We build end-of-line packing systems for food plants, and customers keep asking us to replace hand stacking. We need a robotic palletizing cell: an arm that stacks cartons on wooden pallets, with its pallet conveyor, empty-pallet dispenser, carton infeed and safety fence.

1. We will build 20 cells a year, all alike. This is a middle-priced product.
2. Cartons of 324 x 216 x 150 mm and 6 kg arrive in single file at the right rear, on a conveyor 400 mm wide and 820 mm above the floor. The cell must stack 20 a minute.
3. Pallets are 1200 x 1000 x 165 mm wooden stringer pallets of 27 kg. A load has nine layers of 15 cartons.
4. Pallets travel at 500 mm above the floor. Other products weigh up to 1500 kg a load.
5. Full loads wait outside the fence for a forklift. Empty pallets must not need refilling more often than every 45 minutes.
6. The arm is rated for 185 kg at its tool flange, gripper included. The flange follows ISO 9409-1-125-6-M10, which our other grippers fit.
7. The cell fits 17 x 6.5 m of floor under 5 m of clear height, and weighs no more than 7 t empty.
8. Guarding follows ISO 13857 and ISO 13855, also where pallets enter and leave. Anyone shut inside can get out. Nothing may drop when power or air fails.
9. Supply is 400 V three-phase, 15 kW, and air at 6 bar.
10. It works indoors at 5 to 40 °C in card dust, 16 hours a day. The carton side is wiped down wet.
11. A failed arm motor is changed without dismantling the arm.
12. Our shop welds, machines and assembles. Regular suppliers offer plastics moulding, forging, iron and light-alloy casting, extrusion, sheet work, gear cutting, heat treatment, plating and painting.

---

**What twenty cartons a minute asks**

Fifteen cartons fill a layer as rows of five, three, three, two and two, so a layer takes five picks. At 20 a minute I have 45 s a layer, or 9 s a pick. My time budget for one pick, travel and return is 6.1 s. A full load also has to leave and an empty pallet come in. The load's tail has 2.9 m to go to clear the tunnel that the exit still needs, so at 12 m/min that costs about 14 s per load, which the margin covers.

The ninth layer ends at 500 + 165 + 9 x 150 = 2015 mm. The head must carry a row over that, and also reach down to a bare pallet at 665 mm.

**An arm that stands over its own conveyor**

A gantry would have to span the pallet line and the pick table, 2.7 m across, and move its whole bridge at every pick. A six-axis arm needs two more wrist drives to keep the head level, and they ride where mass costs most. I choose four axes and let two parallelograms of rods hold the wrist level without a motor.

The arm could stand behind the line. Its foot is 1140 mm deep, or 1340 mm with 100 mm clear on each side, and only about 650 mm is free between the line and the infeed. That pushes the cell from 5.7 m deep to about 6.4 m, which leaves almost nothing of the limit. So the arm stands on a riser that bridges the line. Only empty pallets pass under it: they are 665 mm high and the beams' underside is at 720 mm.

The riser is welded from 200 x 150 x 8 tube under a 30 mm plate, with fourteen M20 floor anchors. Gravity at full reach gives about 14 kN m of overturning, and a hard shoulder stop adds 13.5 kN m. Together they put 34 kN on one of the two beams, 800 mm apart, and bend it over its 1.77 m to about 60 MPa, or 80 with the weight above, of S235's 235. The welds' fatigue has still to be worked out. Stiffness sets the tube.

**Keeping weight off the elbow**

The lower arm is 1220 mm long and the forearm 1300 mm. With the elbow held 20° short of straight, the flange reaches 3127 mm from the waist. The pick lies at about 2530 mm.

A forearm drive at the elbow would weigh 36 kg for the motor and 56 kg for the reducer, and cost the shoulder 92 x 9.81 x 1.22 = 1.1 kN m. I put that motor on the turret instead. It turns a 550 mm crank, and an arched rod pulls the forearm's tail.

The shoulder still carries the load and about 155 kg of forearm, wrist and elbow plate: 340 x 9.81 x 1.22 = 4.1 kN m. The lower arm, rods and balancer bring my estimate to 5.8 kN m, and the reducer is rated for 5.39. So a spring balancer pulls on a pin 260 mm above the shoulder. With the arm level its spring is squeezed 385 mm at about 24 N/mm, which is 9.3 kN on a 254 mm lever, or 2.4 kN m. That leaves about 3.4.

| Axis | Need, 185 kg aboard | Rated / peak |
|---|---|---|
| Waist | about 3.8 kN m to swing 44° in 1.3 s | 4.9 / 12.25 kN m |
| Shoulder | about 3.6 kN m held, at worst with the arm some 20° up | 5.39 / 13.5 kN m |
| Crank | about 4.2 kN m held | 5.39 / 13.5 kN m |
| Flange | 28 kg m² x 15 rad/s² = 420 N m | 490 / 1225 N m |

The three large axes each have a 5.5 kW motor and a total ratio of 171, so 4000 rpm gives 140°/s. Holding 4.2 kN m takes 4200 / 171 = 25 N m of the motor's 40, but at full speed 5.5 kW leaves only 13 N m, so the motors' heat over a shift has to be tested. The waist reducer is hollow, driven by a 24:144 spur pair, because the cables rise through its middle. Each reducer's own bearings are the joint's bearings. Their moment ratings still have to be confirmed, the waist's against 27 kN m.

Turret, lower arm, crank, drive rod and pedestal are ductile iron. Forearm, wrist, elbow plate and levelling rods are A356. An iron forearm would weigh some 74 kg more and take another 0.9 kN m from the shoulder. At 20 a year sand casting suits all of these: patterns are cheap, and printed cores make the closed hollow shapes. I give them 1.5° of draft and mostly 12 mm walls. The pedestal is four hollow legs under a cast top, and the controller stands between them. Solid legs would add over 400 kg.

The link pivots use pairs of taper roller bearings, with a spacer ground to suit each pair so that the joint has no play. Pins and shafts are 42CrMo4.

**Holding a row of cartons**

A vacuum head depends on clean, flat carton tops, and here there is card dust. I clamp the row by its sides with two pairs of 640 mm jaws. Each moving jaw runs on profile rails and is pulled shut by a 1057 N cylinder. Five cartons weigh 294 N, and four gripping faces at 1057 N hold them at a friction of only 0.07 while they hang still; what the arm's starts and stops add must be worked out. Check valves keep the grip when air fails. The plates are aluminium, since their mass comes off the payload.

**Pallets in, loads out**

One long drive would move every pallet at once. I split the line into six modules of 1935 mm, each with a gearmotor and a chain, so that one pallet can wait while another is loaded. A pallet's bottom boards leave gaps, so it may rest on only four rollers. A 1500 kg load then puts 3.7 kN on each if they share it evenly, against 5 kN allowed. Each motor gives 80 N m / 40 mm = 2 kN of push. Frames are 4 mm folded steel, galvanised.

The dispenser lifts the stack on four folded fingers and leaves the lowest pallet on the rollers. Seven pallets with carriage and arms weigh about 350 kg, or 3.4 kN. The cylinder gives 7.4 kN and has a rod lock for loss of air.

The carton side is stainless 304 because it is wiped wet. Its belt runs at 0.8 m/s, nearly twice the rollers' speed, so touching cartons part by almost 200 mm and a photocell can count them.

**Keeping people out**

The fence's posts are 2200 mm high, and its panels end at 2190 mm. Its mesh has slots of 20 mm at most, for which ISO 13857 asks 120 mm to the hazard. The head stays about 410 mm off. For reaching over, that is enough behind a full 2200 mm, where 400 mm is asked, but anything lower needs 600 mm. The fence stands inside the arm's reach, so safety-rated software limits hold the arm in its zone. I fit no hard waist stop. Light curtains guard both pallet openings. Door locks have an escape release inside. A stop cuts the drives, drops the brakes and vents the air through two channels.

**Cables, assembly and service**

The arm's motor leads go through the cabinet roof and the waist pipe's 90 mm bore. A 32 mm conduit follows the rear levelling rod and passes through the forearm to the wrist. A spiral hose and lead go down the hollow wrist.

The riser is anchored first, the controller is screwed on, and the line is built through. Then come pedestal, waist and turret. The lower arm and crank are held between the turret's cheeks while their reducers go in from outside. Forearm, rods, wrist, balancer and head follow, then dispenser, infeed and fence.

Every arm motor comes off outward: the waist's and the wrist's with its pinion, the other two out of the input gear, which stays in the reducer. Its brake goes with it, so the arm must be propped first.

**Check against the brief**

- 20 cartons a minute: to be tested; the budget gives about 28.
- Carton and pallet sizes and heights: met, with rollers at 500 and 820 mm, a 400 mm infeed and layers of 1080 x 1000 mm; setting each row beside the last, with a 10 mm jaw between them, is to be tested. The drawn pattern has no room for that jaw beside the rows of three, and only 7 mm between the row of five and the next pair, so it must first be spread.
- 1500 kg load: to be tested; the rollers' rating holds if four of them share evenly, and starting and braking are open.
- Refill interval: met; eight pallets last 8 x 135 / 20 = 54 minutes, against 45.
- Full loads outside the fence: met; the line runs 4.9 m past it.
- Flange: met, six M10 on 125 mm with an 80 mm bore. 185 kg: to be tested; by estimated masses the held load stays within the reducers' rated torque, but main bearings and motor heat are open. With an 80 kg head, 105 kg of cartons needs a friction of 0.24 just to hang still, so heavy products need another gripper.
- Floor: met, 14.7 x 5.7 m of 17 x 6.5 with the doors shut. With front and rear doors open it is about 7.2 m deep, so the buyer must say whether they may swing over the aisles. Height: met, 4.4 m of 5 at the highest pose.
- Mass: about 6 t of 7 by estimate, not yet shown; it must be summed again with the tunnel and strips below.
- Guarding: missed at the rear fence, under the panels and at the exit, and to be put right before release. The rear panels must rise by 10 mm to a full 2200 mm, and the slots round the rear door's leaf, 35 mm under its header and 31 mm beside its lock, must be closed. At the exit the curtain is 850 mm from the head's zone, enough for reaching through (about 770 mm) but not for reaching over (about 1490 mm), and the lanes beside a leaving load stay open. The cell must get a tunnel there, closed above the load and along both its sides, and long enough for the curtain to stand 1490 mm from the head's zone; the room between load and walls has still to be worked out, so that nobody is crushed in it. That distance and the dispenser's opening are to be tested with measured stopping times. The 130 mm gap under the panels lets a whole arm in: ISO 13857 asks 850 mm behind a gap of 120 mm, and at the rear the head comes within 410 mm. Strips under panels and doors must close it to 20 mm. None of these changes is in the model yet: it still has the low rear panels, the open slots and the gap underneath, and it lacks the exit's tunnel.
- Escape from inside: met; the release on the front and the rear door's lock works without power. Nothing drops: to be tested.
- 15 kW, 6 bar, 5 to 40 °C, dust, wet wiping and life at 16 hours a day: to be tested. The arm's motors alone are rated at 17.9 kW together, so the cycle's draw must be worked out and capped in the controller. Air losses, the cabinet's heat against its 700 W cooler, and the lives of bearings, reducers and spring also need their sums.
- Motor change: met, with the arm propped.
- Price: not costed.

One tight spot remains. The crank clears the lower arm, and the drive rod, by about 5 mm at the ends of the elbow's range. Sand castings can vary by as much, so every arm must be measured there before its motors run, and ground back where less is left.

design.py (build123d, millimetres) builds the pieces and their assembly, and ends with product, the parts list, where each made piece names the folder of its shop programs. Part 1 of 8:

FILE: design.py
"""Robotic palletizing cell: four-axis parallel-link arm on a riser, pallet line, dispenser, carton infeed and fence.

The origin is on the floor under the waist axis; x runs along the pallet line toward the dispenser.
"""

import math
from bisect import bisect
from collections import defaultdict
from contextlib import contextmanager
from itertools import accumulate

from build123d import *


# ---- Screw threads, ISO 261; clearance holes, ISO 273; socket heads, ISO 4762 (across, key)
PITCH = {3: 0.5, 4: 0.7, 5: 0.8, 6: 1, 8: 1.25, 10: 1.5, 12: 1.75, 16: 2, 20: 2.5, 22: 1.5}
CLEAR = {3: 3.4, 4: 4.5, 5: 5.5, 6: 6.6, 8: 9, 10: 11, 12: 13.5, 16: 17.5, 20: 22}
SOCKET_HEAD = {3: (5.5, 2.5), 4: (7, 3), 5: (8.5, 4), 6: (10, 5), 8: (13, 6), 10: (16, 8), 12: (18, 10), 16: (24, 14), 20: (30, 17)}
SCREW_LENGTHS = (10, 12, 16, *range(20, 75, 5), 80)
NUT = {5: (8, 4.7), 6: (10, 5.2), 8: (13, 6.8), 10: (16, 8.4), 12: (18, 10.8), 16: (24, 14.8), 20: (30, 18)}  # ISO 4032: across flats, high
LOCK_NUT_HIGH = {5: 6.2, 6: 7, 8: 9.2, 12: 14.4}  # ISO 7040
RIVET_HOLE, RIVET_HEAD, RIVET_PROUD, RIVET_LONG, RIVET_THREAD = 9, 9.9, 0.6, 11.2, 6.5  # blind rivet nut M6, as set
FOOT_D, FOOT_HIGH = 120, 130  # levelling foot M16
EDGE_BREAK = 0.3  # on the cut edges of sheets that a hand meets
UP, DOWN, EAST, WEST, BACK, FRONT = (0, 0, 1), (0, 0, -1), (1, 0, 0), (-1, 0, 0), (0, 1, 0), (0, -1, 0)
ON, UNDER, CORNER = (Align.CENTER, Align.CENTER, Align.MIN), (Align.CENTER, Align.CENTER, Align.MAX), (Align.MIN,) * 3
BOTH = (-1, 1)
YELLOW, DARK, CELL_YELLOW, GREY, STEEL = "#e6c81e paint", "#4a4e56 paint", "#e3cb16 paint", "#9a9fab paint", "mild steel S235"

# ---- Riser: two portals that bridge the pallet line
RISER_X, RISER_Y, RISER_TUBE, RISER_CAP = 400, (-825, 945), (200, 150, 8), 6
FLOOR_PLATE, FLOOR_PLATE_AT = (1440, 550, 20), (40, 30)  # AT: its middle in x, and outward from the columns
FLOOR_ANCHORS = [(x, -215) for x in (-640, -320, 0, 320, 640)] + [(-640, 0), (640, 0)]
RISER_PLATE, RISER_TIE_Z = (1000, 1200, 30), 410
RISER_HIGH = 870

# ---- Controller in the pedestal
CABINET, CABINET_T, CABINET_LIP, CABINET_BACK_T = (580, 670, 660), 2, 45, 6
DOOR_OPENING, DOOR_LAP = (620, 610), 16  # the hole in the cabinet's front, and how far the door reaches past it
GASKET, GASKET_SQUEEZE, GROMMET_GRIP, EARTH_WASHER_T = (8, 5), 1.5, 1, 0.7
DOOR_RIB, DOOR_RIB_Y = 545, (-260, 200)  # four tubes keep the door flat on its gasket; Y: the upright ones
CABINET_HINGE, CABINET_HINGES, CABINET_SWING = (10, 30, 6), (130, 530), 93  # barrel, half length and pin; open, the door meets a leg's foot
HANDLE_AT, LATCH_AT, DOOR_EARTH_AT, PANEL_THREAD = (250, 455), (280, 250), (-220, 110), 22  # y and z on the door
CAM_T = 4  # the lock's cam, which holds half of the gasket's force
SWITCH_BODY, SWITCH_BODY_X, SWITCH_EARS, HANDLE_DEEP, LATCH_DEEP = (70, 72, 120), 200, 96, 30, 18  # on the rear wall, behind its handle
RESISTOR, RESISTOR_AT, RESISTOR_HOLES, RESISTOR_WAY = (170, 220, 150), (150, 170), [(0, -98), (0, 98)], 12  # on the roof
MAINS_AT, ENTRY_AT, ENTRY_HOLE, MAINS_D = (-200, 80), (-100, 80), 40, 16  # x and z on the rear wall
ENTRY_LEADS, ENTRY_CIRCLE = {"pendant": 8, "motors": 12, "stop": 8, "safety bus": 8, "field bus": 8, "dump valve": 6, "air": 8}, 24  # the first has the middle
TRUNK_LEADS, TRUNK_CIRCLE, ROOF_HOLE = (12, 12, 7, 12, 7, 5, 7), 50, 70  # round the conduit, through the roof and the waist
COOLER, COOLER_AT, COOLER_SCREWS = (400, 260, 990), (10, 60), [(x, z) for x in (-170, 170) for z in (120, 600)]  # AT: x, and z over the riser
COOLER_FOOT_W, COOLER_FOOT_T, COOLER_EYES = 380, 4, (150, -40)
# On the back wall: y, z, (wide, high, deep)
CONTROLS = {"Servo amplifier": (-170, 410, (270, 380, 240)), "Processor unit": (60, 470, (130, 260, 180)), "Power supply": (230, 520, (110, 150, 120)),
            "Breakers": (0, 110, (216, 90, 70)), "Earth bar": (220, 90, (140, 32, 10))}
CONTACTOR, CONTACTORS = (55, 100, 110), [(-250, 110), (-170, 110)]
BOARD, BOARD_AT, BOARD_HOLES, STANDOFF = (150, 100, 1.6), (190, 250), [(x, y) for x in (-70, 0, 70) for y in (-45, 45)], 10
BOARD_TERMINALS = [(x, -43) for x in (-53, -37, -21, 21, 37, 53)]  # supply, two stop channels, contactors and dump valve, brakes, signal

# ---- Pallet line: six chain-driven modules
LINE_END, MODULES, ROLLERS, ROLLER_PITCH = 3200, 6, 15, 129
MODULE = ROLLERS * ROLLER_PITCH
LINE_TOP, ROLLER_D, ROLLER_AXLE, ROLLER_STUB, STUB_PROUD = 500, 80, 20, 15, 10  # PROUD: how far all axles stand out of their frames
ROLLER_Z = LINE_TOP - ROLLER_D / 2
LINE_HALF, CHANNEL_T, CHANNEL_Z, CHANNEL_TOP_W, CHANNEL_FOOT_W = 676, 4, (280, 495), 45, 65  # LINE_HALF: to the webs' inner faces
ROLLER_X = [(k - (ROLLERS - 1) / 2) * ROLLER_PITCH for k in range(ROLLERS)]
CHANNEL_FOOT_HOLES, CHANNEL_TOP_HOLES = LINE_HALF + 40, LINE_HALF + 30
GUARD_X, GUARD_T = (ROLLER_X[2], ROLLER_X[-3]), 3
CHAIN_Y, CHAIN_W, CHAIN_H, SPROCKET_D = 650, 19, 14, 62  # 10B-1 on 15 teeth; links and teeth are left undrawn
LINE_DRIVE = (ROLLER_PITCH / 2, 185)  # x in the module and z of the gearmotor's shaft
EXIT_MODULE, EXIT_DRIVE_X = 3, 5.5 * ROLLER_PITCH  # this module's gearmotor lies inside the fence, clear of the exit's posts
SNUB_OFF, SNUB_HIGH, SNUB_STUD = SPROCKET_D + CHAIN_H, 350, 24  # two sprockets wrap the chain half round the drive sprocket
SNUB_PLATE, SNUB_PLATE_UP = (220, 120, 10), 24  # behind the web, it takes the moment of both sprockets' studs; UP: its middle over them
RETURN_GUARD, RETURN_GUARD_Z, RETURN_SCREWS = 55, (282, ROLLER_Z + 10, 316), [(ROLLER_X[k], 302) for k in (2, 6, 9, 12)]  # deep; floor, wall and flange
SKIRT, SKIRT_LOW, ROLLER_GAP, SCREW_WAY = 60, ROLLER_Z - 10, 3, (15, 20)  # the chain guard's skirt laps the tray's wall, and both are cut round the rollers; WAY: hole and plug
DRIVE_GUARD, DRIVE_GUARD_LOW, DRIVE_GUARD_SCREWS, THIN = (60, 95), 100, (80, 185), 2  # half width, and with its flanges
HOLD_DOWN, HOLD_DOWN_GAP, GUARD_TOP = (MODULE - 60, 20), 1.5, CHANNEL_Z[1] + 42  # keeps the chain in the sprockets
HOLD_DOWN_SLIDE = 6  # the strip's second screw sits in a slot, which takes up the spacing of its inserts
GEARMOTOR_FLANGE, GEARMOTOR_PILOT, GEARMOTOR_BOX = 130, 70, (120, 110, 120)
MOTOR_BRACKET_W, MOTOR_BRACKET_T, MOTOR_BRACKET_LOW, CHAIN_TAKE_UP = 200, 8, 88, 30
LINE_LEG, LINE_LEG_W, LINE_TIE = (100, 200, 8), 170, (60, 40, 3)
LINE_LEGS, LINE_LEG_Y = [LINE_END - k * ROLLER_PITCH for k in (1, 18, 32, 43, 56, 64, 77, 89)], 712
FISHPLATE = (130, 90, 8)
DUCT, DUCT_X, DUCT_Y, DUCT_Z, DUCT_SCREWS, CAPTIVE_NUT = (60, 110), (-8100, 3275), -610, 80, 100, 7
DUCT_RETURN, DUCT_LID = 1370, 14  # it turns round the line's end, toward the dispenser
HANGERS, HANGER_W, HANGER_T = [LINE_END - k * ROLLER_PITCH for k in (12, 40, 71)], 210, 5
GUIDE_Y, GUIDE_Z, GUIDE_T, GUIDED = -575, (525, 600), 3, (1, 2)  # GUIDED: the modules that have a side guide
MOUTH_T, MOUTH_STRAIGHT, MOUTH_FLARE, MOUTH_ARMS = 6, 195, (130, 90), (MODULE / 2 - 95, MODULE / 2 - 160)  # it leads a pallet from the dispenser to the guide
STAND_W, STAND_T, EYE_X, EYE_Z = 40, 5, -927, 560
END_PLATE_Z, END_PLATE_T, END_SCREWS = (CHANNEL_Z[0], 580), 8, [(MODULE / 2 - 40, z) for z in (325, 375)]
END_FLANGE, END_EAR, CHAIN_CAP = (65, 400), 15, (70, GUARD_TOP)  # the flange's reach and top; the ear closes the chain guard; the cap's width and top
BUMPERS, BUMPER_LONG, BUMPER_LEGS, BUMPER_Y, BUMPER_T = (2450, -7635), 1380, 650, -880, 6
BUMPER_PATH = [(75, 540), (-25, 540), (-25, 455), (0, 425), (0, 315)]
BUMPER_BASE, BUMPER_LEG_W, BUMPER_LEG_TOP, BUMPER_SCREWS, BUMPER_SPARE = (300, 300, 10), 160, 410, (340, 385), 295  # SPARE: a hole to set the beam lower
BUMPER_BASE_Y, BUMPER_ANCHORS = 40, [(-115, -115), (0, -115), (115, -115), (-115, 115), (115, 115)]
PHOTOCELL = (20, 50, 45)

# ---- The arm: axes and pose. In a link's own axes x runs along it and z to the arm's right.
RISER_TOP, SHOULDER_OUT, SHOULDER_UP = 900, 390, 1720
LOWER_ARM, FOREARM, CRANK, FLANGE_OUT, FLANGE_DOWN = 1220, 1300, 550, 255, 160
REAR_LEVER, FRONT_LEVER = (-360, 235), (460, 295)  # the short sides of the two levelling parallelograms
SHOULDER_RANGE, CRANK_RANGE, ELBOW_BEND = (-10, 134), (-126, 10), (20, 155)  # lower arm and forearm over the level, and the angle between them
HEADING, LOWER_ARM_UP, FOREARM_UP = 137, 15, -55
DRAFT = 1.5
DOWEL, DOWEL_HOLE, LEAD_IN, ZERO_MARK = (10, 36), 19, 1, (4, 3.5)  # The marks are drilled spots that line up when an axis is at zero
DOWEL_SLOT = (12, 10.02)  # long and wide (10 F7): where a spigot or a first dowel centres, this one only clocks
SOCKETS, SOCKET_LONG, SOCKET_DEEP = {"Power": (40, 1.5, 96), "Signal": (17, 1, 42)}, 14, 10  # round connectors: thread, pitch, and the reach with the plug on
SAFE_WAIST, SAFE_ZONE = (95, 220), ((-2800, -300), (-1100, 2700))  # what the safety controller allows in this cell: headings, and x and y of head and load

# ---- Pedestal
LEG_AT, LEG_HIGH, LEG_WALL, LEG_FOOT, LEG_BOLT = (375, 455), 1120, 12, (230, 30), 78
LEG_ROWS = [(15, -70, 70), (300, -70, 70), (650, -70, 70), (860, -84, 64), (1010, -135, 42), (LEG_HIGH, -200, 15)]  # z, inner and outer face
LEG_TOP_SCREWS, LEG_VENT = [(-62, -62), (-160, -35), (-35, -160)], (-125, -125)
LEG_TOP_DOWEL = (-110, -30)
LEG_SECTIONS = 29  # they keep the flare full round the top screws' threads
DECK, DECK_CORNER, DECK_PAD, DECK_PAD_D = (820, 960, 55), 135, 5, 520
DECK_Z = RISER_TOP + LEG_HIGH
ZERO_POST, ZERO_POST_AT = (50, 125), (370, 30)

# ---- Servo motors: flange, length, pilot, bolt circle, screw. Both have one shaft.
BIG_MOTOR, SMALL_MOTOR, MOTOR_FLANGE_T, MOTOR_THREAD = (174, 235, 114.3, 200, 12), (130, 170, 110, 145, 8), 20, 18
MOTOR_SEAL = (2, 2.7, 1.6)  # O-ring round a motor's pilot: cord, and its step's width and depth
WAIST_ENCODER_TURN = 45  # toward the rear, which keeps its plug and lead out of the crank's way
SHAFT_D, SHAFT_SHOULDER, SHAFT_END, KEY, KEY_AT = 28, 12, 65, (8, 7, 40), 39
KEYWAY = 17.3  # DIN 6885, from the axis
GREASE_PITCH = 1  # the gear rooms' ports are M8 x 1

# ---- Waist and wrist drives: spur pair and hollow cycloidal reducer
GEAR_MODULE, PINION_TEETH, WAIST_TEETH, WRIST_TEETH, BACKLASH = 2.5, 24, 144, 60, 0.15
PINION_FACE, PINION_END, PINION_HUB, WHEEL_T, WHEEL_BELOW = 30, 67, 48, 20, 62  # lengths from the motor's flange
WAIST_OFFSET, WRIST_OFFSET = (GEAR_MODULE * (PINION_TEETH + z) / 2 for z in (WAIST_TEETH, WRIST_TEETH))
WAIST_RATIO, ARM_RATIO, WRIST_RATIO = 28.5, 171, 31.5
WAIST_CASE, WAIST_SPIGOT, WAIST_CARRIER, WAIST_HIGH = 500, 440, 430, 90
WAIST_CASE_BOLTS, WAIST_CARRIER_BOLTS, WAIST_PILOT = (16, 470), (16, 404), 380
WAIST_WHEEL, WRIST_WHEEL = (130, 160), (60, 80)  # bore and bolt circle
WAIST_PIPE, WRIST_PIPE = (100, 90, 250, 0.09, 99), (40, 34, 150, 0.05, 38)  # outside, bore, length, interference, and the end that the seal sits on
WAIST_SEAL, WAIST_PIPE_SEAL_Z, WRIST_PIPE_SEAL = (3, 3.9, 2.3), -92, (52, 7)  # O-rings as MOTOR_SEAL; the wrist's pipe has a shaft seal
WAIST_DRAIN, WRIST_DRAIN = 130, (415, -83)  # from the axis; x and z
WRIST_CASE, WRIST_SPIGOT, WRIST_CARRIER, WRIST_CASE_BOLTS, WRIST_CARRIER_BOLTS = 226, 182, 172, (6, 205), (6, 135)

# ---- Turret
TURRET_Z = DECK_Z + DECK[2] + DECK_PAD + WAIST_HIGH
SHOULDER_Z = RISER_TOP + SHOULDER_UP - TURRET_Z
TURRET_D, TURRET_T, HOUSING_D, HOUSING_TOP, GEAR_ROOM = 600, 35, 470, 150, (374, 118)
CHEEK_D, LEFT_CHEEK, RIGHT_CHEEK = 416, (-160, -65), (180, 275)
STRUT = [(170, 60, 15), (412, 60, 40), (566, 350, 15), (226, 380, 15)]
TIE_BOX, TIE_Y = [(100, 52, 15), (402, 52, 30), (490, 222, 20), (470, 245, 20), (225, 245, 30), (150, 135, 20), (100, 135, 15)], (-262, 152)  # it joins both struts to the housing
TIE_ROOM, TIE_ROOM_Y, TIE_WINDOWS = [(150, 74, 12), (389, 74, 15), (465, 223, 12), (237, 223, 15), (150, 96, 12)], (-205, 92), [(335, -125), (335, 20)]  # cored from below

# ---- Shoulder drives
REDUCER_FLANGE, REDUCER_FLANGE_T, REDUCER_BODY, REDUCER_CARRIER, REDUCER_LONG, REDUCER_PILOT = 370, 30, 292, 252, 110, 120
REDUCER_BOLTS, CARRIER_BOLTS, CARRIER_SEAL = (16, 335), (12, 200), 230  # SEAL: an O-ring as WAIST_SEAL, round the carrier's screws
MOTOR_PLATE_D, MOTOR_PLATE_T, MOTOR_PLATE_RECESS, NIPPLE_AT = REDUCER_FLANGE, 30, (280, 4), 115  # the plate bears on the reducer's flange alone

# ---- Links. Rows: x, y from and to, z from and to.
ARM_HUB, ARM_HUB_D, ARM_WALL = (LEFT_CHEEK[0] + REDUCER_LONG, 100), 340, 12
LOWER_ARM_ROWS = [(40, -152, 152, -46, 96), (225, -172, 122, -52, 98), (325, -171, 84, -68, 107), (470, -166, 132, -95, 118), (700, -145, 112, -120, 120), (900, -124, 102, -134, 134), (1060, -104, 90, -159, 159), (1190, -70, 70, -160, 160)]
LOWER_ARM_WINDOWS = [(420, -1), (640, -1), (640, 1), (880, 1)]  # x and side of the core holes
ELBOW_THROAT = [(965, 260), (965, 104, 30), (1062, 40, 25), (1062, 6, 25), (800, -150), (800, -260)]  # room for the forearm, stretched and folded
CRANK_RELIEF, CRANK_RELIEF_Z = [(165, 230), (165, 120), (196, 6, 22), (320, 54, 60), (500, 150), (500, 230)], 12  # room for the crank, folded
FOREARM_ROWS = [(-530, -44, 52, -84, 84), (-420, -8, 104, -84, 84), (-300, 14, 138, -78, 78), (-200, 14, 158, -73, 73), (-50, -44, 176, -72, 72), (120, -62, 184, -70, 70), (400, -30, 162, -68, 68), (800, -28, 112, -64, 64), (1100, -44, 72, -62, 62), (1280, -52, 52, -62, 62)]
FOREARM_WALL, FOREARM_WINDOWS, CONDUIT_WAY = 12, [(-260, -1), (480, -1), (790, -1), (1090, -1), (300, 1), (1000, 1)], (340, 70)
CONDUIT_EXIT = (900, 35)  # in the forearm's right wall, so that the conduit passes beside the wrist's motor in every pose
LEVEL_BAR = (20, 16)  # half the levelling rods' section: the rear one passes the motor plate's screws
CONDUIT_D, CONDUIT_OFF, CONDUIT_STRAPS = 32, -33, (270, 880)  # along the rear level rod
WRIST_LOOP = 580  # to the right of the wrist; the conduit slides in the forearm, and its loops at elbow and wrist give the slack for both ranges
TOOL_COIL, TOOL_COIL_TOP = (34, 18, 5), 165  # radius, pitch and turns of the spiral hose and lead that take the flange's turns; TOP: under the forearm at its steepest
CRANK_HUB, CRANK_HUB_D = (110, RIGHT_CHEEK[1] - REDUCER_LONG), 280
CRANK_ROWS = [(60, -118, 118, 113, 159), (185, -88, 96, 107, 157), (300, -62, 72, 22, 112), (420, -54, 60, -76, 92), (520, -54, 54, -84, 84)]  # the slimmer side clears the lower arm, folded
ROD_ARCH, ROD_BENDS, ROD_DEEP, ROD_HALF = 160, (250, 1010), 104, 31
ELBOW_PLATE_HUB, ELBOW_PLATE_HUB_D, ELBOW_PLATE_WEB = (-320, -170), 148, (-305, -262)
REAR_ROD, FRONT_ROD, BALANCER = -220, -160, 310  # their middles
WRIST_BODY, WRIST_D, WRIST_ROOF, WRIST_NOSE, WRIST_PAD = (-90, 15), 260, -15, 465, 126
WRIST_SPIGOT_DEEP = 23  # the bore runs out into the gear room and leaves no lip at its floor
WRIST_BOLT_BOSS = (28, -75, -54)  # diameter, foot and top: it keeps the reducer's threads blind under the gear room
TOOL_FLANGE_D, TOOL_FLANGE_T, TOOL_PILOT, TOOL_STEP, TOOL_BOLTS, FLANGE_SPIGOT = 200, 22, 80, (160, 8), (6, 125), 100  # ISO 9409-1-125-6-M10: bore 80 H7, step 160 h8

# ---- Pivots. Bearings 30210 and 30206: bore, outside, width, seat's depth, seal land, seal's width
BIG_PIVOT, SMALL_PIVOT = (50, 90, 21.75, 36, 65, 10), (30, 62, 17.25, 26, 40, 7)
CUP_GRIP = 0.06  # the seats are so much smaller than the outer rings
ARM_EYE, ARM_FORK, ROD_EYE, ROD_FORK, LINK_EYE, FORK_GAP = 75, 165, 45, 88, 30, 5  # half widths
CONE_SPACER_D = {BIG_PIVOT: 58, SMALL_PIVOT: 37}  # the largest abutment on a cone's small face, which clears its cage
CONE_STEP = {BIG_PIVOT: 1.75, SMALL_PIVOT: 1.25}  # ISO 355, T less B; each spacer between two cones is ground to suit its pair
PIN_HEAD, PIN_BOLTS, PIN_NOSE, PIN_PLAY = (124, 12), (6, 100), 10, 0.03
LINK_EYE_D, LINK_HEAD, LINK_BOSS, END_THREAD = 96, (96, 10), 60, 36

# ---- Balancer; lengths from the elbow's axis
BALANCER_PIN, BALANCER_EYE, BARREL, BARREL_LONG, BARREL_END_T, BARREL_BOLTS = 260, 80, (230, 14), 730, 25, (8, 216)
PISTON_T, BALANCER_ROD_D, BALANCER_ROD_LONG = 28, 36, 690
WEAR_BAND, WIPER, BUSH_LONG, SPRING_SPIGOT, JACKING_AT = (20, 1.55), (44, 6), 25, (154, 10), 75
PISTON_HOLES, PISTON_HOLE_D = (6, 90), 12  # they let the air pass the piston, inside the spring
SPRING_WIRE, SPRING_D, SPRING_COILS, SPRING_FREE = 20, 196, 12, 750
BALANCER_RUN = (LOWER_ARM * math.cos(math.radians(LOWER_ARM_UP)), LOWER_ARM * math.sin(math.radians(LOWER_ARM_UP)) - BALANCER_PIN)
SPRING_SEAT = math.hypot(*BALANCER_RUN) - BALANCER_EYE - BALANCER_ROD_LONG - SPRING_SPIGOT[1]
SPRING_FITTED = BALANCER_EYE + BARREL_END_T + BARREL_LONG - SPRING_SEAT

# ---- Clamp head; z = 0 is the tool flange's face
ADAPTOR_D, ADAPTOR_HIGH, DOWEL_DEEP, ADAPTOR_SLOT_DEEP, HEAD_PLATE = 160, 100, 14.3, 15, (1040, 420, 15)
ADAPTOR_NECK, NECK_PLAY, ADAPTOR_BORE = (60, 16), 1, 44  # it lines the plate's hole for the leads
HEAD_UNDER = -ADAPTOR_HIGH - HEAD_PLATE[2]
HEAD_BEAM, HEAD_BEAM_SCREWS = (50, 90), (-440, -285, -80, 80, 285, 440)
HEAD_BEAM_Y = (HEAD_BEAM[0] - HEAD_PLATE[1]) / 2
JAW_X, JAW_WIDE, JAW_LOW, JAW_T, JAW_SLOTS, JAW_SLOT = 360, 640, -550, 10, 15, (10, 150)
JAW_OPEN, JAW_STROKE, JAW_SCREWS = 388, 80, 130
FIXED_JAW_Y = HEAD_BEAM_Y + HEAD_BEAM[0] / 2 + JAW_T  # the gripping faces
MOVING_JAW_Y = FIXED_JAW_Y + JAW_OPEN
RAIL, RAIL_BLOCK, RAIL_HIGH, BLOCK_SCREWS, RAIL_PITCH = (23, 22), (48, 84), 36, (35, 35), 60  # profile rail 25 with low carriages
JAW_CYLINDER, JAW_CYLINDER_Z = (65.5, 125, 16, 46.5, 8, 10, 16), HEAD_UNDER - 52  # ISO 21287, bore 50; sizes as for the dispenser's
JAW_CARRIAGE, JAW_RAILS, JAW_RAIL_Y = (200, 126, 57), 70, 60
JAW_CARRIAGE_TOP, JAW_BLOCK_Y = HEAD_UNDER - RAIL_HIGH, MOVING_JAW_Y - JAW_CARRIAGE[1] + 42
JAW_ROD_OUT = JAW_OPEN - JAW_CYLINDER[1] - JAW_CARRIAGE[1]
VALVE, VALVE_AT = (150, 90, 110), (400, 130)

# ---- Pallet dispenser
DISPENSER_X, UPRIGHT_X, UPRIGHT_Y, UPRIGHT = 2410, 920, 870, (80, 80, 6)
OUTRIGGER, OUTRIGGER_Y, OUTRIGGER_Z, OUTRIGGER_FOOT = (80, 160, 5), (-480, 1000), 115, -400
HEEL_Y, HEEL_PLATE, HEEL_ANCHORS = 960, (200, 200, 10), 150  # behind, each outrigger stands on a shimmed and anchored heel, which takes the forklift's push
HOOD_T, HOOD_BEND, HOOD_HALF, HOOD = 2, 4, 965, [(990, 1030), (990, 1740), (730, 1740), (660, 1560), (660, 1030)]
UPRIGHT_TOP, LOW_BEAM_Z, HOOD_SCREWS = HOOD[1][1] - HOOD_T, 515, (-860, -600, 600, 860)
LIFT_RAIL, ARM_RAIL, LIFT_RAIL_Z, ARM_RAIL_X = (560, 9), (300, 5), 1360, 725  # length and screws; middles
CARRIAGE, CARRIAGE_Z, CARRIAGE_SPAN = (1900, 300, 16), 1475, 200
CARRIAGE_Y = UPRIGHT_Y - UPRIGHT[1] / 2 - RAIL_HIGH
ROD_LOCK = 125  # what the lock adds to the lift cylinder
LIFT_CYLINDER, ARM_CYLINDER = (136, 410 + ROD_LOCK, 32, 110, 12, 16, 32), (65, 206, 20, 46.5, 8, 10, 16)  # ISO 15552: square, length, rod, screws' pitch and size, rod's thread and its depth
LIFT_RANGE, ARM_STROKE, CYLINDER_BASE = (-250, 0), 100, (220, 150, 12)  # at the bottom the fingers are 15 clear of the deck
LIFT_BASE_Z = LOW_BEAM_Z + UPRIGHT[1] / 2 + CYLINDER_BASE[2]
LIFT_ROD_OUT, ARM_ROD_OUT = 65 - LIFT_RANGE[0], 37
LUG_T, ARM_CYLINDER_AT, RIB_DEEP = 12, (586, 706), 60
PALLET_ARM, PALLET_ARM_X, PALLET_ARM_Z, PALLET_ARM_TIP, SLIDER_W = (80, 120, 6), 675, 910, -476, 120
SLIDER_Y = CARRIAGE_Y - CARRIAGE[2] - RAIL_HIGH
FINGER_Y, FINGER_W, FINGER_T, FINGER_TOP, FINGER_TIP = (-180, 300), 90, 8, 878, 540
DISPENSER_BOX, DISPENSER_BOX_AT, DISPENSER_BOX_HOLES = (300, 110, 70), (-60, 930), [(-138, 0), (138, 0)]
STACK_STOP, STACK_STOP_AT, STACK_STOP_TOP, TUBE_CAP = (60, 60, 4), (570, 475), 1690, 4  # the forklift pushes the stack against two of them
STAY_Z = LOW_BEAM_Z + (UPRIGHT[1] + STACK_STOP[1]) / 2
STACK_EYE, HOOD_SLOT = (700, 410, 1530), (710, 1080, 120, 14)  # the eye looks at the ends of the rear stringers; SLOT: x, z, long and wide

# ---- Carton infeed: roller section, belt section and pick table
CASE_TOP, CASE_ROLLER_D, CASE_PITCH, CASE_ROLLERS, CASE_AXLE, CASE_STUB = 820, 50, 75, 30, 12, 10
CASE_MODULE, CASE_Z = CASE_ROLLERS * CASE_PITCH, CASE_TOP - CASE_ROLLER_D / 2
CASE_BACK, INFEED_W, TABLE_W = 1950, 400, 750
INFEED_X, TABLE_X = 4725, -1775
BELT_X, BELT_LONG = (INFEED_X + TABLE_X) / 2, INFEED_X - TABLE_X - CASE_MODULE
SIDE_T, SIDE_Z, SIDE_LIP = 3, (650, 815), 25
CASE_ROLLER_X = [(k - (CASE_ROLLERS - 1) / 2) * CASE_PITCH for k in range(CASE_ROLLERS)]
BELT_T, BAND_W, BAND_Y = 2, 40, 50
IDLER_Z, SNUB_Z, SNUB_X = CASE_Z - CASE_ROLLER_D - BELT_T, 688, 75
CASE_DRIVE, PULLEY_D, BAND_TAKE_UP = (-375, 430), 100, 20
PRESSERS, PRESSER_BITE = [k * 3 * CASE_PITCH for k in range(-4, 5)], 0.8  # rollers that hold the band up to the bed
BAND_GUARD, BAND_GUARD_Z, BAND_GUARD_SCREWS = (87, 125, 92), (343, 648), (107, 560)  # half width, with flanges, and depth
DRIVE_PLATE_T, DRIVE_PLATE, DRIVE_PLATE_SCREWS = 5, [(-200, 335, 10), (208, 335, 10), (200, 480, 40), (200, 785, 6), (-200, 785, 6)], 185
TUBE_RIBS = 22.3  # radius over the ribs of the inserts that are driven into the posts
POST_SLEEVE = (12, 2.5)  # the screws clamp through these, and leave the tube round
FITTING_Z = (690, 750)  # each fitting is bolted to a pair of holes in the side
CASE_LEGS, SWITCH_X, GUIDE_BRACKET_X, CASE_SPACERS = (8 * CASE_PITCH, 2 * CASE_PITCH), 10 * CASE_PITCH, 11 * CASE_PITCH, (-900, 0, 900)  # between the axles
BELT_LEGS, BELT_BRACKETS, BELT_SPACERS = 1600, (-1775, -475, 475, 1775), (-1900, -600, 600, 1900)
BELT_ENDS, DRUM_D, DRUM_AXLE, BELT_TAKE_UP = BELT_LONG / 2 - 55, 80, 25, (-20, 10)
JOURNAL, DRUM_FLATS, DRUM_GLAND = 22, 20, (18, 20, 10)  # both drums' axles end in flatted journals; GLAND: across, long and bore
DRUM_HOLDER, HOLDER_SCREWS = (94, (716, 805), 6), (35, 728)  # wide, z and thick: it takes the drum motor's torque
JACK_BLOCK, JACK_LONG = (30, 20, (675, 795)), 140  # a screw at each side pushes the tail drum out, to tension and track the belt
PAN_T, PAN_Y, PAN_SCREWS, TAIL_PAN, TAIL_PAN_SCREWS = 1.5, 14, (-1050, -560, 0, 560, 1050), 1000, (1100, 2050)  # sheets close the frames' underside outside the fence
TABLE_TIE, TABLE_TIE_Z, FOOT_LUG = (60, 6), 480, (75, 34)  # the table's legs are tied in pairs and anchored; LUG: reach and width
JOINT_PLATE, JOINT_SCREWS = (180, 36, 6), (30, 70)  # SCREWS: from a section's end
COUNT_EYE_X, CASE_EYE = -1950, (-33, 900)  # on the belt, y and z
SPACER_D, SPACER_Z = 16, 675
CASE_POST, CASE_POST_Z, INFEED_DUCT, INFEED_DUCT_Z = (48, 2), (100, 790), (5900 - BELT_X + BELT_LEGS + 100, 60, 60), 290
CASE_GUIDE, CASE_GUIDE_AT = (16, 3250), (25, 890)  # AT: in from the side, and z
BACKSTOP_TOP, END_STOP = 1050, (-830, 640)  # END_STOP: x on the table, and how far it reaches across
SWITCH_BOX = (90, 130, 70)
AIR_UNIT, AIR_UNIT_AT, AIR_SCREWS, DUMP_VALVE = (240, 190, 75), (-865, 655), (-135, 135), (80, 70)  # AT: x on the belt, and z; DUMP_VALVE: x, and its solenoids' top
SIDE_COVER, SIDE_COVER_AT, KNOB_D, KNOB_AT = (50, 70), (-995, 693), 56, (115, 720)  # hole and cover by the band's idler; the knob is a grip on the drive plate

# ---- Fence
FENCE_HIGH, POST, POST_FOOT, POST_CAP = 2200, (50, 50, 3), (240, 75, 12), 6
POST_ANCHORS = 190
FRAME = (25, 25, 1.5)  # tube of the panels' frames
PANEL_LOW, PANEL_SHORT, PANEL_MID, PANEL_TOP = 130, 1030, 1160, 2190  # short panels bridge the conveyors
PANEL_SCREWS, HEAD_WAY = (400, 1300, 1870), 11  # a screw's head goes in through one wall of a frame's tube and clamps the other
PANEL_EDGE = POST[0] / 2 + RIVET_PROUD
MESH_WIRE, MESH_SLOT, MESH_UP, MESH_LAP = 3, 20, 100, 8  # SLOT: the widest that ISO 13857 allows 120 from the hazard
# Post centres along each run, as (start, heading, steps); a step is a panel's width, ("short", width) or ("door", width)
FENCE_LEFT, FENCE_FRONT, FENCE_BACK, FENCE_MID, FENCE_BAY = -3520, -2290, 3110, 1380, 1110
FENCE_RUNS = [
    ((FENCE_LEFT, FENCE_FRONT), 0, [800, ("door", 1800), 1500, 800]),
    ((FENCE_MID, FENCE_FRONT), 90, [1500, ("short", 800), ("short", 800), 300]),
    ((FENCE_LEFT, -890), 0, [300]),
    ((FENCE_LEFT, -890), -90, [700, 700]),
    ((FENCE_LEFT, 910), 0, [300]),
    ((FENCE_LEFT, FENCE_BACK), -90, [1200, 1000]),
    ((2480, FENCE_BACK), 180, [900, 1000, 800, ("door", 900), 1200, 1200]),
    ((2480, FENCE_BAY), 90, [300, ("short", 700), 1000]),
    ((FENCE_MID, FENCE_BAY), 0, [800, 300, 1200]),
    ((3680, -1590), 90, [700, 1000, 1000]),
]
HUNG_POST = (FENCE_MID, 10)  # between the two short panels over the pallet line
DOOR_LEAF, DOUBLE_LEAF, DOOR_DROP, DOOR_GAP = 860, 900, 25, 10
PANEL_WIDTHS = (300, 700, 800, DOOR_LEAF, 900, 1000, 1200, 1500)
DOOR_LOCK, REQUEST_BOX, REQUEST_AT = (110, 50, 80), (110, 120, 80), (-135, 130)  # AT: from the screw in the door's post
RELEASE_AT, RELEASE_D = 70, 40  # the escape release on a lock's inner face
DOOR_HANDLE, DOOR_HANDLE_Z = (12, 45, 160), 1080  # wide, deep and high
LOCK_ACTUATOR, ACTUATOR_FOOT = (49, 60), 6  # reach across the door's gap, and height
DOOR_HINGES, HINGE_D, HINGE_HALF, HINGE_PIN = (330, 1950), 16, 50, 42  # the header stops a shut leaf before it lifts off its pins
HINGE_AXIS = (30, -33)
KEEP_W, KEEP_T, KEEP_Z, KEEP_DEEP = 110, 5, 2140, 45  # on the wide header: both leaves shut against it
SHOOT_D, SHOOT_OFF, SHOOT_CASE, SHOOT_CASE_Z, SHOOT_LOW, SHOOT_THROW = 12, 25, (25, 36, 160), 1940, 1700, 30  # bolt of the second leaf; OFF: behind its stile
BARRIER, BARRIER_HIGH, BARRIER_FOOT, BARRIER_ANCHORS = (60, 60, 3), 1650, (150, 150, POST_FOOT[2]), 110
BARRIER_POSTS = [(1450, -1700, 0), (3710, -1750, 180), (-3650, -960, 90), (-3650, 880, -90)]  # x, y and the way that the beams go
CURTAIN, CURTAIN_Z, CURTAIN_SCREWS = (30, 30, 1200), 300, (340, 1460)
MUTING_Z, MUTING_OFF, MUTING_ARM, MUTING_EYES, MUTING_SCREWS = 805, 125, (30, 320), (60, 290), FITTING_Z[1] - FITTING_Z[0]  # OFF: from the post toward the line
BOX_PLATE, BOX_PLATE_AT, BOX_PLATE_SCREWS, MESH_CLAMP_W, MESH_CLAMP_T = (350, 250, 8), (1140, 1445), (320, 210), 40, 6  # outside the front panel; AT: x and z
RESET_BOX, RESET_BOX_AT, BUTTON_BOX, BUTTON_BOX_AT, BUTTON_PITCH = (170, 110, 85), (-73, 22), (80, 180, 75), (110, -4), 60
REAR_STATION_X, STOP_BOX, STOP_GLANDS, UNLOAD_POST = -1470, (70, 110, 60), 18, (-8600, 950, 90)  # more stops: by the rear door, on the infeed, and on a post at the line's end
PENDANT, PENDANT_GRIP, PENDANT_CUP = (200, 180, 50), (100, 120), 60  # head and grip, and the depth of its holder's cup
SCREEN_POSTS, SCREEN_T, SCREEN_WAY, SCREEN_PLAY = ((2480, 1410), (2480, 2110)), 2, 175, 6  # closes the fence round the infeed; WAY: over the belt

# ---- The work: pallets and cartons
PALLET, BOARD_T, STRINGER_W, STACK_Y, STACK_LIFTED = (1200, 1000, 165), 22, 60, -60, 7
CARTON, LAYER_DEEP = (216, 324, 150), PALLET[1]
WAITING_X, BUILD_X, FULL_X, BUILD_LAYERS, FULL_LAYERS = -290, -2025, -7790, 6, 9
INFEED_CARTONS = (4320, 4750)


# ---- Features
def at(x, y, z, out=UP):
    """A place on a face: its z points out of the metal."""
    return Location(Plane((x, y, z), x_dir=BACK if abs(out[0]) > 0.9 else EAST, z_dir=out))


def polar(r, angle):
    return r * math.cos(math.radians(angle)), r * math.sin(math.radians(angle))


def ring(count, circle, centre=Location(), start=0):
    """Places evenly round a bolt circle."""
    return [centre * Pos(*polar(circle / 2, start + 360 * k / count)) for k in range(count)]


def square(across, along, centre=Location()):
    """Four places on a rectangle."""
    return [centre * Pos(i * across / 2, j * along / 2) for i in BOTH for j in BOTH]


def bore(places, d, depth):
    with Locations(*places):
        Cylinder(d / 2, depth, align=UNDER, mode=Mode.SUBTRACT)


def slot(places, d, long, depth):
    """Holes that are drawn out toward their own -y, for setting."""
    with Locations(*places):
        add(Solid.extrude(slot_outline(d, long), (0, 0, -depth)), mode=Mode.SUBTRACT)


def drill(places, d, depth):
    """Blind holes that end in the drill's point."""
    with Locations(*places):
        add(turned([(0, 0), (d / 2, 0), (d / 2, -depth), (0, -depth - 0.3 * d)]), mode=Mode.SUBTRACT)


def tap(places, size, depth, over=3):
    """Blind threads; the tap drill goes so many pitches further."""
    core, end = (size - PITCH[size]) / 2, depth + over * PITCH[size]
    with Locations(*places):
        add(turned([(0, 0), (size / 2, 0), (size / 2, -depth), (core, -depth), (core, -end), (0, -end - 0.6 * core)]), mode=Mode.SUBTRACT)


def dowel_holes(places):
    drill(places, DOWEL[0], DOWEL_HOLE)


def dowel_slot(place, depth=DOWEL_HOLE):
    """It points at the piece's z axis, so that the dowel bears on its flanks alone."""
    x, y, _ = place.position
    with BuildSketch(Plane(place.position, x_dir=(x, y, 0), z_dir=Plane(place).z_dir), mode=Mode.PRIVATE) as opening:
        SlotOverall(*DOWEL_SLOT)
    extrude(opening.sketch, amount=-depth, mode=Mode.SUBTRACT)


def break_edges(sheet, size):
    """Chamfers a flat or folded sheet's outline on both sides; a size of 0 leaves it as cut."""
    if not size:
        return
    beside = defaultdict(list)
    for face in sheet.faces():
        for edge in face.outer_wire().edges():
            beside[edge].append(face)
    sides, rim = list(sheet.faces().sort_by(SortBy.AREA)[-2:]), []
    for face in sides:  # each side runs on through the bends
        for edge in face.outer_wire().edges():
            other = next(f for f in beside[edge] if f != face)
            if other.normal_at(edge @ 0.5).dot(face.normal_at(edge @ 0.5)) < 0.5:
                rim.append(edge)
            elif other not in sides:
                sides.append(other)
    chamfer(rim, size)


def lead_in(places, d):
    with Locations(*places):
        Cone(d / 2 - LEAD_IN, d / 2 + LEAD_IN, 2 * LEAD_IN, align=UNDER, mode=Mode.SUBTRACT)


def seal_step(face, d, seal):
    """The room for an O-ring at the mouth of a pilot's bore."""
    bore([face], d + 2 * seal[1], seal[2])


def socket(place, kind):
    """A round socket with its key."""
    d = SOCKETS[kind][0]
    peg([place], d, SOCKET_LONG)
    with BuildSketch(mode=Mode.PRIVATE) as mouth:
        Circle(d / 2 - 2.5)
        with Locations((d / 2 - 2.5, 0)):
            Rectangle(3, 2, mode=Mode.SUBTRACT)
    with Locations(place * Pos(0, 0, SOCKET_LONG)):
        add(Solid.extrude(mouth.sketch.face(), (0, 0, -SOCKET_DEEP)), mode=Mode.SUBTRACT)


def block(x, y, z, mode=Mode.ADD):
    """A box between the limits x, y and z."""
    with Locations((min(x), min(y), min(z))):
        Box(max(x) - min(x), max(y) - min(y), max(z) - min(z), align=CORNER, mode=mode)


def peg(places, d, high):
    with Locations(*places):
        Cylinder(d / 2, high, align=ON)


def half_section(points):
    """The sketch to revolve about z, from (radius, z) corners."""
    return Face(Wire.make_polygon([(r, 0, z) for r, z in points]))


def turned(points):
    return Solid.revolve(half_section(points), 360, Axis.Z)


def arcs(corners, closed=True):
    """Lines through corners (x, y) or (x, y, radius), rounded where a radius is given."""
    points, edges, ends = [Vector(*c[:2]) for c in corners], [], []
    for k, corner in enumerate(corners):
        p, radius = points[k], corner[2] if len(corner) > 2 else 0
        if not radius:
            ends.append((p, p))
            continue
        u, v = (points[k - 1] - p).normalized(), (points[(k + 1) % len(points)] - p).normalized()
        half = math.acos(u.dot(v)) / 2
        ends.append((p + u * (radius / math.tan(half)), p + v * (radius / math.tan(half))))
        edges.append(Edge.make_three_point_arc(ends[-1][0], p + (u + v).normalized() * (radius / math.sin(half) - radius), ends[-1][1]))
    pairs = zip(ends, ends[1:] + ends[:closed])
    return edges + [Edge.make_line(a[1], b[0]) for a, b in pairs if (a[1] - b[0]).length > 1e-6]


def outline(corners):
    """A sketch from its corners, facing +z."""
    turning = sum(a[0] * b[1] - b[0] * a[1] for a, b in zip(corners, [*corners[1:], corners[0]]))
    face = Face(Wire(arcs(corners if turning > 0 else corners[::-1])))
    return face if face.normal_at().Z > 0 else -face


def slot_outline(d, long):
    with BuildSketch() as opening:
        with Locations((0, -long / 2)):
            SlotCenterToCenter(long, d, rotation=90)
    return opening.sketch.face()


def folded(path, t, radius=None):
    """The section of a folded sheet that lies to the left of the path; the inside radius is one thickness unless given."""
    radius, points, near, far = radius or t, [Vector(*p) for p in path], [], []
    for k, p in enumerate(points):
        u = (p - points[k - 1] if k else points[1] - p).normalized()
        v = (points[k + 1] - p).normalized() if k < len(points) - 1 else u
        q, left = p + Vector(-u.Y - v.Y, u.X + v.X) * (t / (1 + u.dot(v))), u.cross(v).Z > 0
        bend = 0 < k < len(points) - 1
        near.append((p.X, p.Y, bend * (radius + t * left)))
        far.append((q.X, q.Y, bend * (radius + t * (not left))))
    return outline(near + far[::-1])


def hollow_section(w, h, wall):
    """Cold-formed rectangular tube, EN 10219."""
    with BuildSketch() as section:
        RectangleRounded(w, h, 2 * wall)
        RectangleRounded(w - 2 * wall, h - 2 * wall, wall, mode=Mode.SUBTRACT)
    return section.sketch


def tube(section, length):
    with BuildPart() as piece:
        extrude(hollow_section(*section), amount=length)
    return piece.part


def plate(w, h, t, radius=3):
    with BuildPart() as piece:
        with BuildSketch():
            RectangleRounded(w, h, radius)
        extrude(amount=t)
    return piece.part


def belt_section(wheels, t):
    """A belt of thickness t anticlockwise round wheels (x, y, radius); a negative radius lies outside the loop."""
    def side(more):
        runs = []
        for (x0, y0, r0), (x1, y1, r1) in zip(wheels, wheels[1:] + wheels[:1]):
            way = math.atan2(y1 - y0, x1 - x0) - math.asin((r1 - r0) / math.hypot(x1 - x0, y1 - y0))
            out = Vector(math.sin(way), -math.cos(way))
            runs.append((Vector(x0, y0) + out * (r0 + more), Vector(x1, y1) + out * (r1 + more)))
        wraps = [Edge.make_tangent_arc(a[1], a[1] - a[0], b[0]) for a, b in zip(runs, runs[1:] + runs[:1])]
        return Wire([*(Edge.make_line(*run) for run in runs), *wraps])
    return Face(side(t), [side(0)])


def threads(places, size, depth, male=False, pitch=None):
    """The entries for a bought piece's threads."""
    return [{"male": male, "d": size, "pitch": pitch or PITCH[size], "from": list(p.position), "to": list((p * Pos(0, 0, -depth)).position)} for p in places]


def socket_thread(place, kind, male=True):
    d, pitch, _ = SOCKETS[kind]
    return threads([place * Pos(0, 0, SOCKET_LONG)], d, SOCKET_DEEP, male, pitch)


def folder(name):
    return name.lower().replace(" ", "_")


def made(material, finish, *names):
    return {name: {"folder": folder(name), "material": material, "finish": finish} for name in names}


def bought(name, sold_as, material, finish, grams, **more):
    return {name: {"bought": sold_as, "material": material, "finish": finish, "grams": grams, **more}}

# ---- Cast shapes
def section(x, y0, y1, z0, z1, n):
    """A full, round-cornered outline across x; both halves lean in from the middle by the draft."""
    y, half, mid, edges = (y0 + y1) / 2, (y1 - y0) / 2, 0 if z0 < -20 and z1 > 20 and n > 4 else (z0 + z1) / 2, []
    for high in (z1 - mid, z0 - mid):
        lean, turns = math.tan(math.radians(DRAFT)) * abs(high), [k * math.pi / 400 for k in range(401)]
        rise = [abs(math.sin(t)) ** (2 / n) if 0 < k < 400 else 0 for k, t in enumerate(turns)]
        fine = [Vector(x, y + (half - lean * r) * math.copysign(abs(math.cos(t)) ** (2 / n), math.cos(t)), mid + high * r) for t, r in zip(turns, rise)]
        run = [0, *accumulate((b - a).length for a, b in zip(fine, fine[1:]))]
        spots = [(bisect(run, s := run[-1] * k / 16) - 1, s) for k in range(1, 16)]
        points = [fine[0], *(fine[i] + (fine[i + 1] - fine[i]) * ((s - run[i]) / (run[i + 1] - run[i])) for i, s in spots), fine[-1]]
        ways = [Vector(0, -lean, way * high).normalized() * (run[-1] / 16) for way in (1, -1)]
        edges.append(Edge.make_spline(points, ways, parameters=list(range(17)), scale=False))
    return Wire(edges)


def row_at(rows, x):
    """The row at x, on curves through the given ones that never overshoot them."""
    rates = [[(v - u) / (b[0] - a[0]) for u, v in zip(a, b)] for a, b in zip(rows, rows[1:])]
    slopes = [rates[0], *([2 * p * q / (p + q) if p * q > 0 else 0 for p, q in zip(a, b)] for a, b in zip(rates, rates[1:])), rates[-1]]
    k = min(max(bisect([r[0] for r in rows], x) - 1, 0), len(rows) - 2)
    h = rows[k + 1][0] - rows[k][0]
    t = (x - rows[k][0]) / h
    return [(1 + 2 * t) * (1 - t) ** 2 * a + t * (1 - t) ** 2 * h * p + t * t * (3 - 2 * t) * b + t * t * (t - 1) * h * q for a, b, p, q in zip(rows[k], rows[k + 1], slopes[k], slopes[k + 1])]


def flowing(rows, n=4.5, wall=0, span=None, count=17):
    """A smooth solid along x through the rows; with a wall, the room inside it over the span."""
    x0, x1 = span or (rows[0][0], rows[-1][0])
    sections = []
    for x in (x0 + (x1 - x0) * k / (count - 1) for k in range(count)):
        here, ahead = row_at(rows, x)[1:], row_at(rows, x + 1)[1:]
        sections.append(section(x, *(a + way * wall * math.hypot(1, b - a) for a, b, way in zip(here, ahead, (1, -1, 1, -1))), n))
    return Solid.make_loft(sections)


def slab(corners, z0, z1, edge=6, parting=None):
    """A cast plate, drafted both ways from the parting, with round edges."""
    parting = (z0 + z1) / 2 if parting is None else parting
    with BuildPart() as piece:
        for z in (z0, z1):
            if z != parting:
                face = Pos(0, 0, parting) * outline(corners)
                extrude(face if z > parting else -face, amount=abs(z - parting), taper=DRAFT)
        if edge:
            ends = [group for z, group in zip((z0, z1), (piece.edges().group_by(Axis.Z)[k] for k in (0, -1))) if z != parting]
            fillet([e for group in ends for e in group], edge)
    return piece.part


def boss(centre, d, z0, z1, stock=0, parting=None):
    """A drafted boss along z, with machining stock on both faces, or (below, above)."""
    parting, slope = (z0 + z1) / 2 if parting is None else parting, math.tan(math.radians(DRAFT))
    below, above = stock if isinstance(stock, tuple) else (stock, stock)
    heights = [z0 - below, *([parting] if z0 < parting < z1 else []), z1 + above]
    return Pos(*centre) * turned([(0, heights[0]), *((d / 2 - slope * abs(z - parting), z) for z in heights), (0, heights[-1])])


def oval(long, wide):
    return outline([(i * long / 2, j * wide / 2, wide / 2 - 2) for i, j in ((-1, -1), (1, -1), (1, 1), (-1, 1))])


def window(x, side, long=90, wide=52):
    """A core hole in a link's upper or lower wall."""
    return Solid.extrude(Plane.XZ.offset(-40 * (side > 0) - 60 * (x < 0)) * Pos(x, 0) * oval(long, wide), (0, side * 200, 0))


def faces_of(centre, z0, z1):
    return [at(*centre, z0, DOWN), at(*centre, z1, UP)]


def bearing_seats(pivot, centre, z0, z1):
    """Seats from both sides for two taper roller bearings and their seals."""
    bore(faces_of(centre, z0, z1), pivot[1] - CUP_GRIP, pivot[3])
    bore([at(*centre, z1)], pivot[1] - 10, z1 - z0)
    with Locations(*faces_of(centre, z0, z1)):
        Cone(pivot[1] / 2 - 0.5, pivot[1] / 2 + 1, 1.5, align=UNDER, mode=Mode.SUBTRACT)


def fork_bores(centre, half, flange_side=-1):
    bore([at(*centre, half)], BIG_PIVOT[4], 2 * half)
    tap(ring(*PIN_BOLTS, at(*centre, flange_side * half, (0, 0, flange_side))), 8, 16)


def fork_gap(x, way, half, reach):
    """The room between a fork's ears; way is the side that it is open to."""
    corners = [(x - way * reach, -260, 0), (x + way * 150, -260), (x + way * 150, 260), (x - way * reach, 260, 0)]
    return Solid.extrude(Pos(0, 0, -half - FORK_GAP) * outline(corners), (0, 0, 2 * (half + FORK_GAP)))


# ---- Standard parts
def make_screw(size, length):
    across, key = SOCKET_HEAD[size]
    with BuildPart() as screw:
        tip = min(0.6, 0.12 * size)
        revolve(half_section([(0, -length), (size / 2 - tip, -length), (size / 2, tip - length), (size / 2, 0), (across / 2, 0),
                              (across / 2, 0.9 * size), (across / 2 - 0.09 * size, size), (0, size)]), Axis.Z)
        with BuildSketch(Plane.XY.offset(size)):
            RegularPolygon(key / 2, 6, major_radius=False)
        extrude(amount=-0.55 * size, mode=Mode.SUBTRACT)
    return screw.part


def nut(size):
    with BuildPart() as piece:
        with BuildSketch():
            RegularPolygon(NUT[size][0] / 2, 6, major_radius=False)
            Circle(size / 2, mode=Mode.SUBTRACT)
        extrude(amount=NUT[size][1])
    return piece.part


def make_nut_m16():
    return nut(16)


def make_nut_m8():
    return nut(8)


def lock_nut(size):
    (flats, high), top = NUT[size], LOCK_NUT_HIGH[size]
    with BuildPart() as piece:
        add(nut(size))
        revolve(half_section([(size / 2, high), (0.47 * flats, high), (0.4 * flats, top), (size / 2, top)]), Axis.Z)
    return piece.part


def make_lock_nut_m5():
    return lock_nut(5)


def make_lock_nut_m6():
    return lock_nut(6)


def make_lock_nut_m8():
    return lock_nut(8)


def make_lock_nut_m12():
    return lock_nut(12)


def make_rivet_nut():
    """The collar that folds out behind the wall is left undrawn."""
    with BuildPart() as piece:
        r, neck = RIVET_HOLE / 2, RIVET_THREAD - RIVET_LONG
        revolve(half_section([(3.6, RIVET_PROUD), (RIVET_HEAD / 2, RIVET_PROUD), (RIVET_HEAD / 2, 0), (r, 0), (r, -RIVET_LONG), (3, -RIVET_LONG), (3, neck), (3.6, neck)]), Axis.Z)
    return piece.part


def anchor(size, grip):
    """What stands above the floor of a resin anchor: stud, washer and nut."""
    with BuildPart() as piece:
        peg([at(0, 0, 0)], size, grip + 2 * size)
        peg([at(0, 0, grip)], 2 * size, 2)
        with BuildSketch(Plane.XY.offset(grip + 2)):
            RegularPolygon(NUT[size][0] / 2, 6, major_radius=False)
        extrude(amount=NUT[size][1])
    return piece.part


def round_plug(kind):
    """z = 0 is its socket's foot. The coupling nut is drawn as one with it."""
    d, _, reach = SOCKETS[kind]
    r, rim = d / 2, SOCKET_LONG - SOCKET_DEEP
    with BuildPart() as piece:
        revolve(half_section([(0, rim + 1), (r - 2.7, rim + 1), (r - 2.7, SOCKET_LONG), (r, SOCKET_LONG), (r, rim), (r + 3, rim), (r + 3, 0.55 * reach), (r, 0.55 * reach + 3),
                              (r, reach - 8), (0.4 * d, reach), (0, reach)]), Axis.Z)
        block((r - 4.2, r - 2), (-1.2, 1.2), (rim, SOCKET_LONG), Mode.SUBTRACT)
    return piece.part


def make_power_plug():
    return round_plug("Power")


def make_signal_plug():
    return round_plug("Signal")


def make_foot_pad():
    with BuildPart() as pad:
        revolve(half_section([(0, 0), (FOOT_D / 2, 0), (FOOT_D / 2, 7), (18, 22), (8, 22), (8, 8), (0, 8)]), Axis.Z)
    return pad.part


def make_foot_spindle():
    with BuildPart() as spindle:
        peg([at(0, 0, 8)], 16, FOOT_HIGH - 8)
        with BuildSketch(Plane.XY.offset(23)):
            RegularPolygon(12, 6, major_radius=False)
        extrude(amount=10)
    return spindle.part


# ---- Riser
FLOOR_HOLES = [at(x, y, FLOOR_PLATE[2]) for x, y in FLOOR_ANCHORS]


def make_floor_plate():
    with BuildPart() as piece:
        add(plate(*FLOOR_PLATE, 6))
        bore(FLOOR_HOLES, 22, FLOOR_PLATE[2])
    return piece.part


def make_anchor_m20():
    return anchor(20, FLOOR_PLATE[2])


def make_riser_column():
    return tube(RISER_TUBE, RISER_HIGH - FLOOR_PLATE[2] - RISER_CAP)


def make_column_cap():
    return plate(*RISER_TUBE[:2], RISER_CAP, 2 * RISER_TUBE[2])


def make_riser_beam():
    return tube(RISER_TUBE, RISER_Y[1] - RISER_Y[0] - RISER_TUBE[1])


def make_riser_tie():
    return tube(RISER_TUBE, 2 * RISER_X - RISER_TUBE[0])


CABINET_FEET = square(440, 620)
COOLER_FOOT_SCREWS = [at(COOLER_AT[0] + s * 130, -RISER_PLATE[1] / 2, -RISER_PLATE[2] / 2, FRONT) for s in BOTH]


def make_riser_plate(edge=EDGE_BREAK):
    """Its top is z = 0."""
    with BuildPart() as piece:
        with Locations((0, 0, -RISER_PLATE[2])):
            add(plate(*RISER_PLATE, 8))
        bore([leg * bolt * Pos(0, 0, -LEG_FOOT[1]) for leg in LEG_PLACES for bolt in LEG_BOLTS], 20, RISER_PLATE[2])
        dowel_holes([leg * p for leg in LEG_PLACES for p in LEG_DOWELS])
        tap(CABINET_FEET, 8, 18)
        tap(COOLER_FOOT_SCREWS, 8, 18)
        break_edges(piece, edge)
    return piece.part


def box_holes(size):
    return [(s * (size[0] / 2 - 12), s * (size[1] / 2 - 12)) for s in BOTH]


def make_box_plate(edge=EDGE_BREAK):
    with BuildPart() as piece:
        add(plate(*BOX_PLATE, 10))
        bore(square(*BOX_PLATE_SCREWS, at(0, 0, BOX_PLATE[2])), CLEAR[6], BOX_PLATE[2])
        bore([at(a + x, b + y, BOX_PLATE[2]) for size, (a, b) in ((RESET_BOX, RESET_BOX_AT), (BUTTON_BOX, BUTTON_BOX_AT)) for x, y in box_holes(size)], 6, BOX_PLATE[2])
        break_edges(piece, edge)
    return piece.part


def make_mesh_clamp():
    """Two of them pinch the mesh against the box plate."""
    with BuildPart() as strip:
        add(plate(MESH_CLAMP_W, BOX_PLATE[1], MESH_CLAMP_T))
        bore([at(0, s * BOX_PLATE_SCREWS[1] / 2, MESH_CLAMP_T) for s in BOTH], 6, MESH_CLAMP_T)
    return strip.part


def make_reset_box():
    with BuildPart() as box:
        add(terminal_box(RESET_BOX, box_holes(RESET_BOX), 6))
        peg([at(0, 0, RESET_BOX[2])], 40, 6)
        peg([at(0, 0, RESET_BOX[2])], 24, 14)
        peg([at(x, -RESET_BOX[1] / 2, 40, FRONT) for x in (-40, 40)], 22, 25)
    return box.part


STOP_BUTTON_AT = at(0, -BUTTON_PITCH, BUTTON_BOX[2])


def make_button_box():
    with BuildPart() as box:
        add(terminal_box(BUTTON_BOX, box_holes(BUTTON_BOX), 6))
        for y in (0, BUTTON_PITCH):  # selector switches
            peg([at(0, y, BUTTON_BOX[2])], 32, 8)
            block((-4, 4), (y - 15, y + 15), (BUTTON_BOX[2], BUTTON_BOX[2] + 24))
        bore([STOP_BUTTON_AT], 22, 20)
        peg([at(0, -BUTTON_BOX[1] / 2, 40, FRONT)], 22, 25)
    return box.part


def make_stop_button():
    with BuildPart() as button:
        revolve(half_section([(0, -18), (11, -18), (11, 0), (15, 0), (15, 22), (24, 22), (24, 32), (18, 39), (0, 41)]), Axis.Z)
    return button.part


STOP_BOX_SEAT = at(0, 0, STOP_BOX[2])


def make_stop_box():
    with BuildPart() as box:
        add(terminal_box(STOP_BOX, SWITCH_HOLES, 6))
        bore([STOP_BOX_SEAT], 22, 20)
        peg([at(s * STOP_GLANDS, -STOP_BOX[1] / 2, 25, FRONT) for s in BOTH], 16, 20)
    return box.part


PENDANT_FOOT = (6 - RESET_BOX[1] / 2, 14)  # y and z of the grip's lower rear edge in its holder


def make_pendant_holder():
    (y, z), half, deep = PENDANT_FOOT, PENDANT_GRIP[0] / 2 + 2, PENDANT[2] + 2
    with BuildPart() as holder:
        add(plate(*RESET_BOX[:2], 10, 6))
        block((-half - 4, half + 4), (y - 6, y + PENDANT_CUP), (0, z + deep + 4))
        block((-half, half), (y, y + PENDANT_CUP), (z - 2, z + deep), Mode.SUBTRACT)
        bore([at(a, b, 10) for a, b in box_holes(RESET_BOX)], CLEAR[6], 10)
    return holder.part
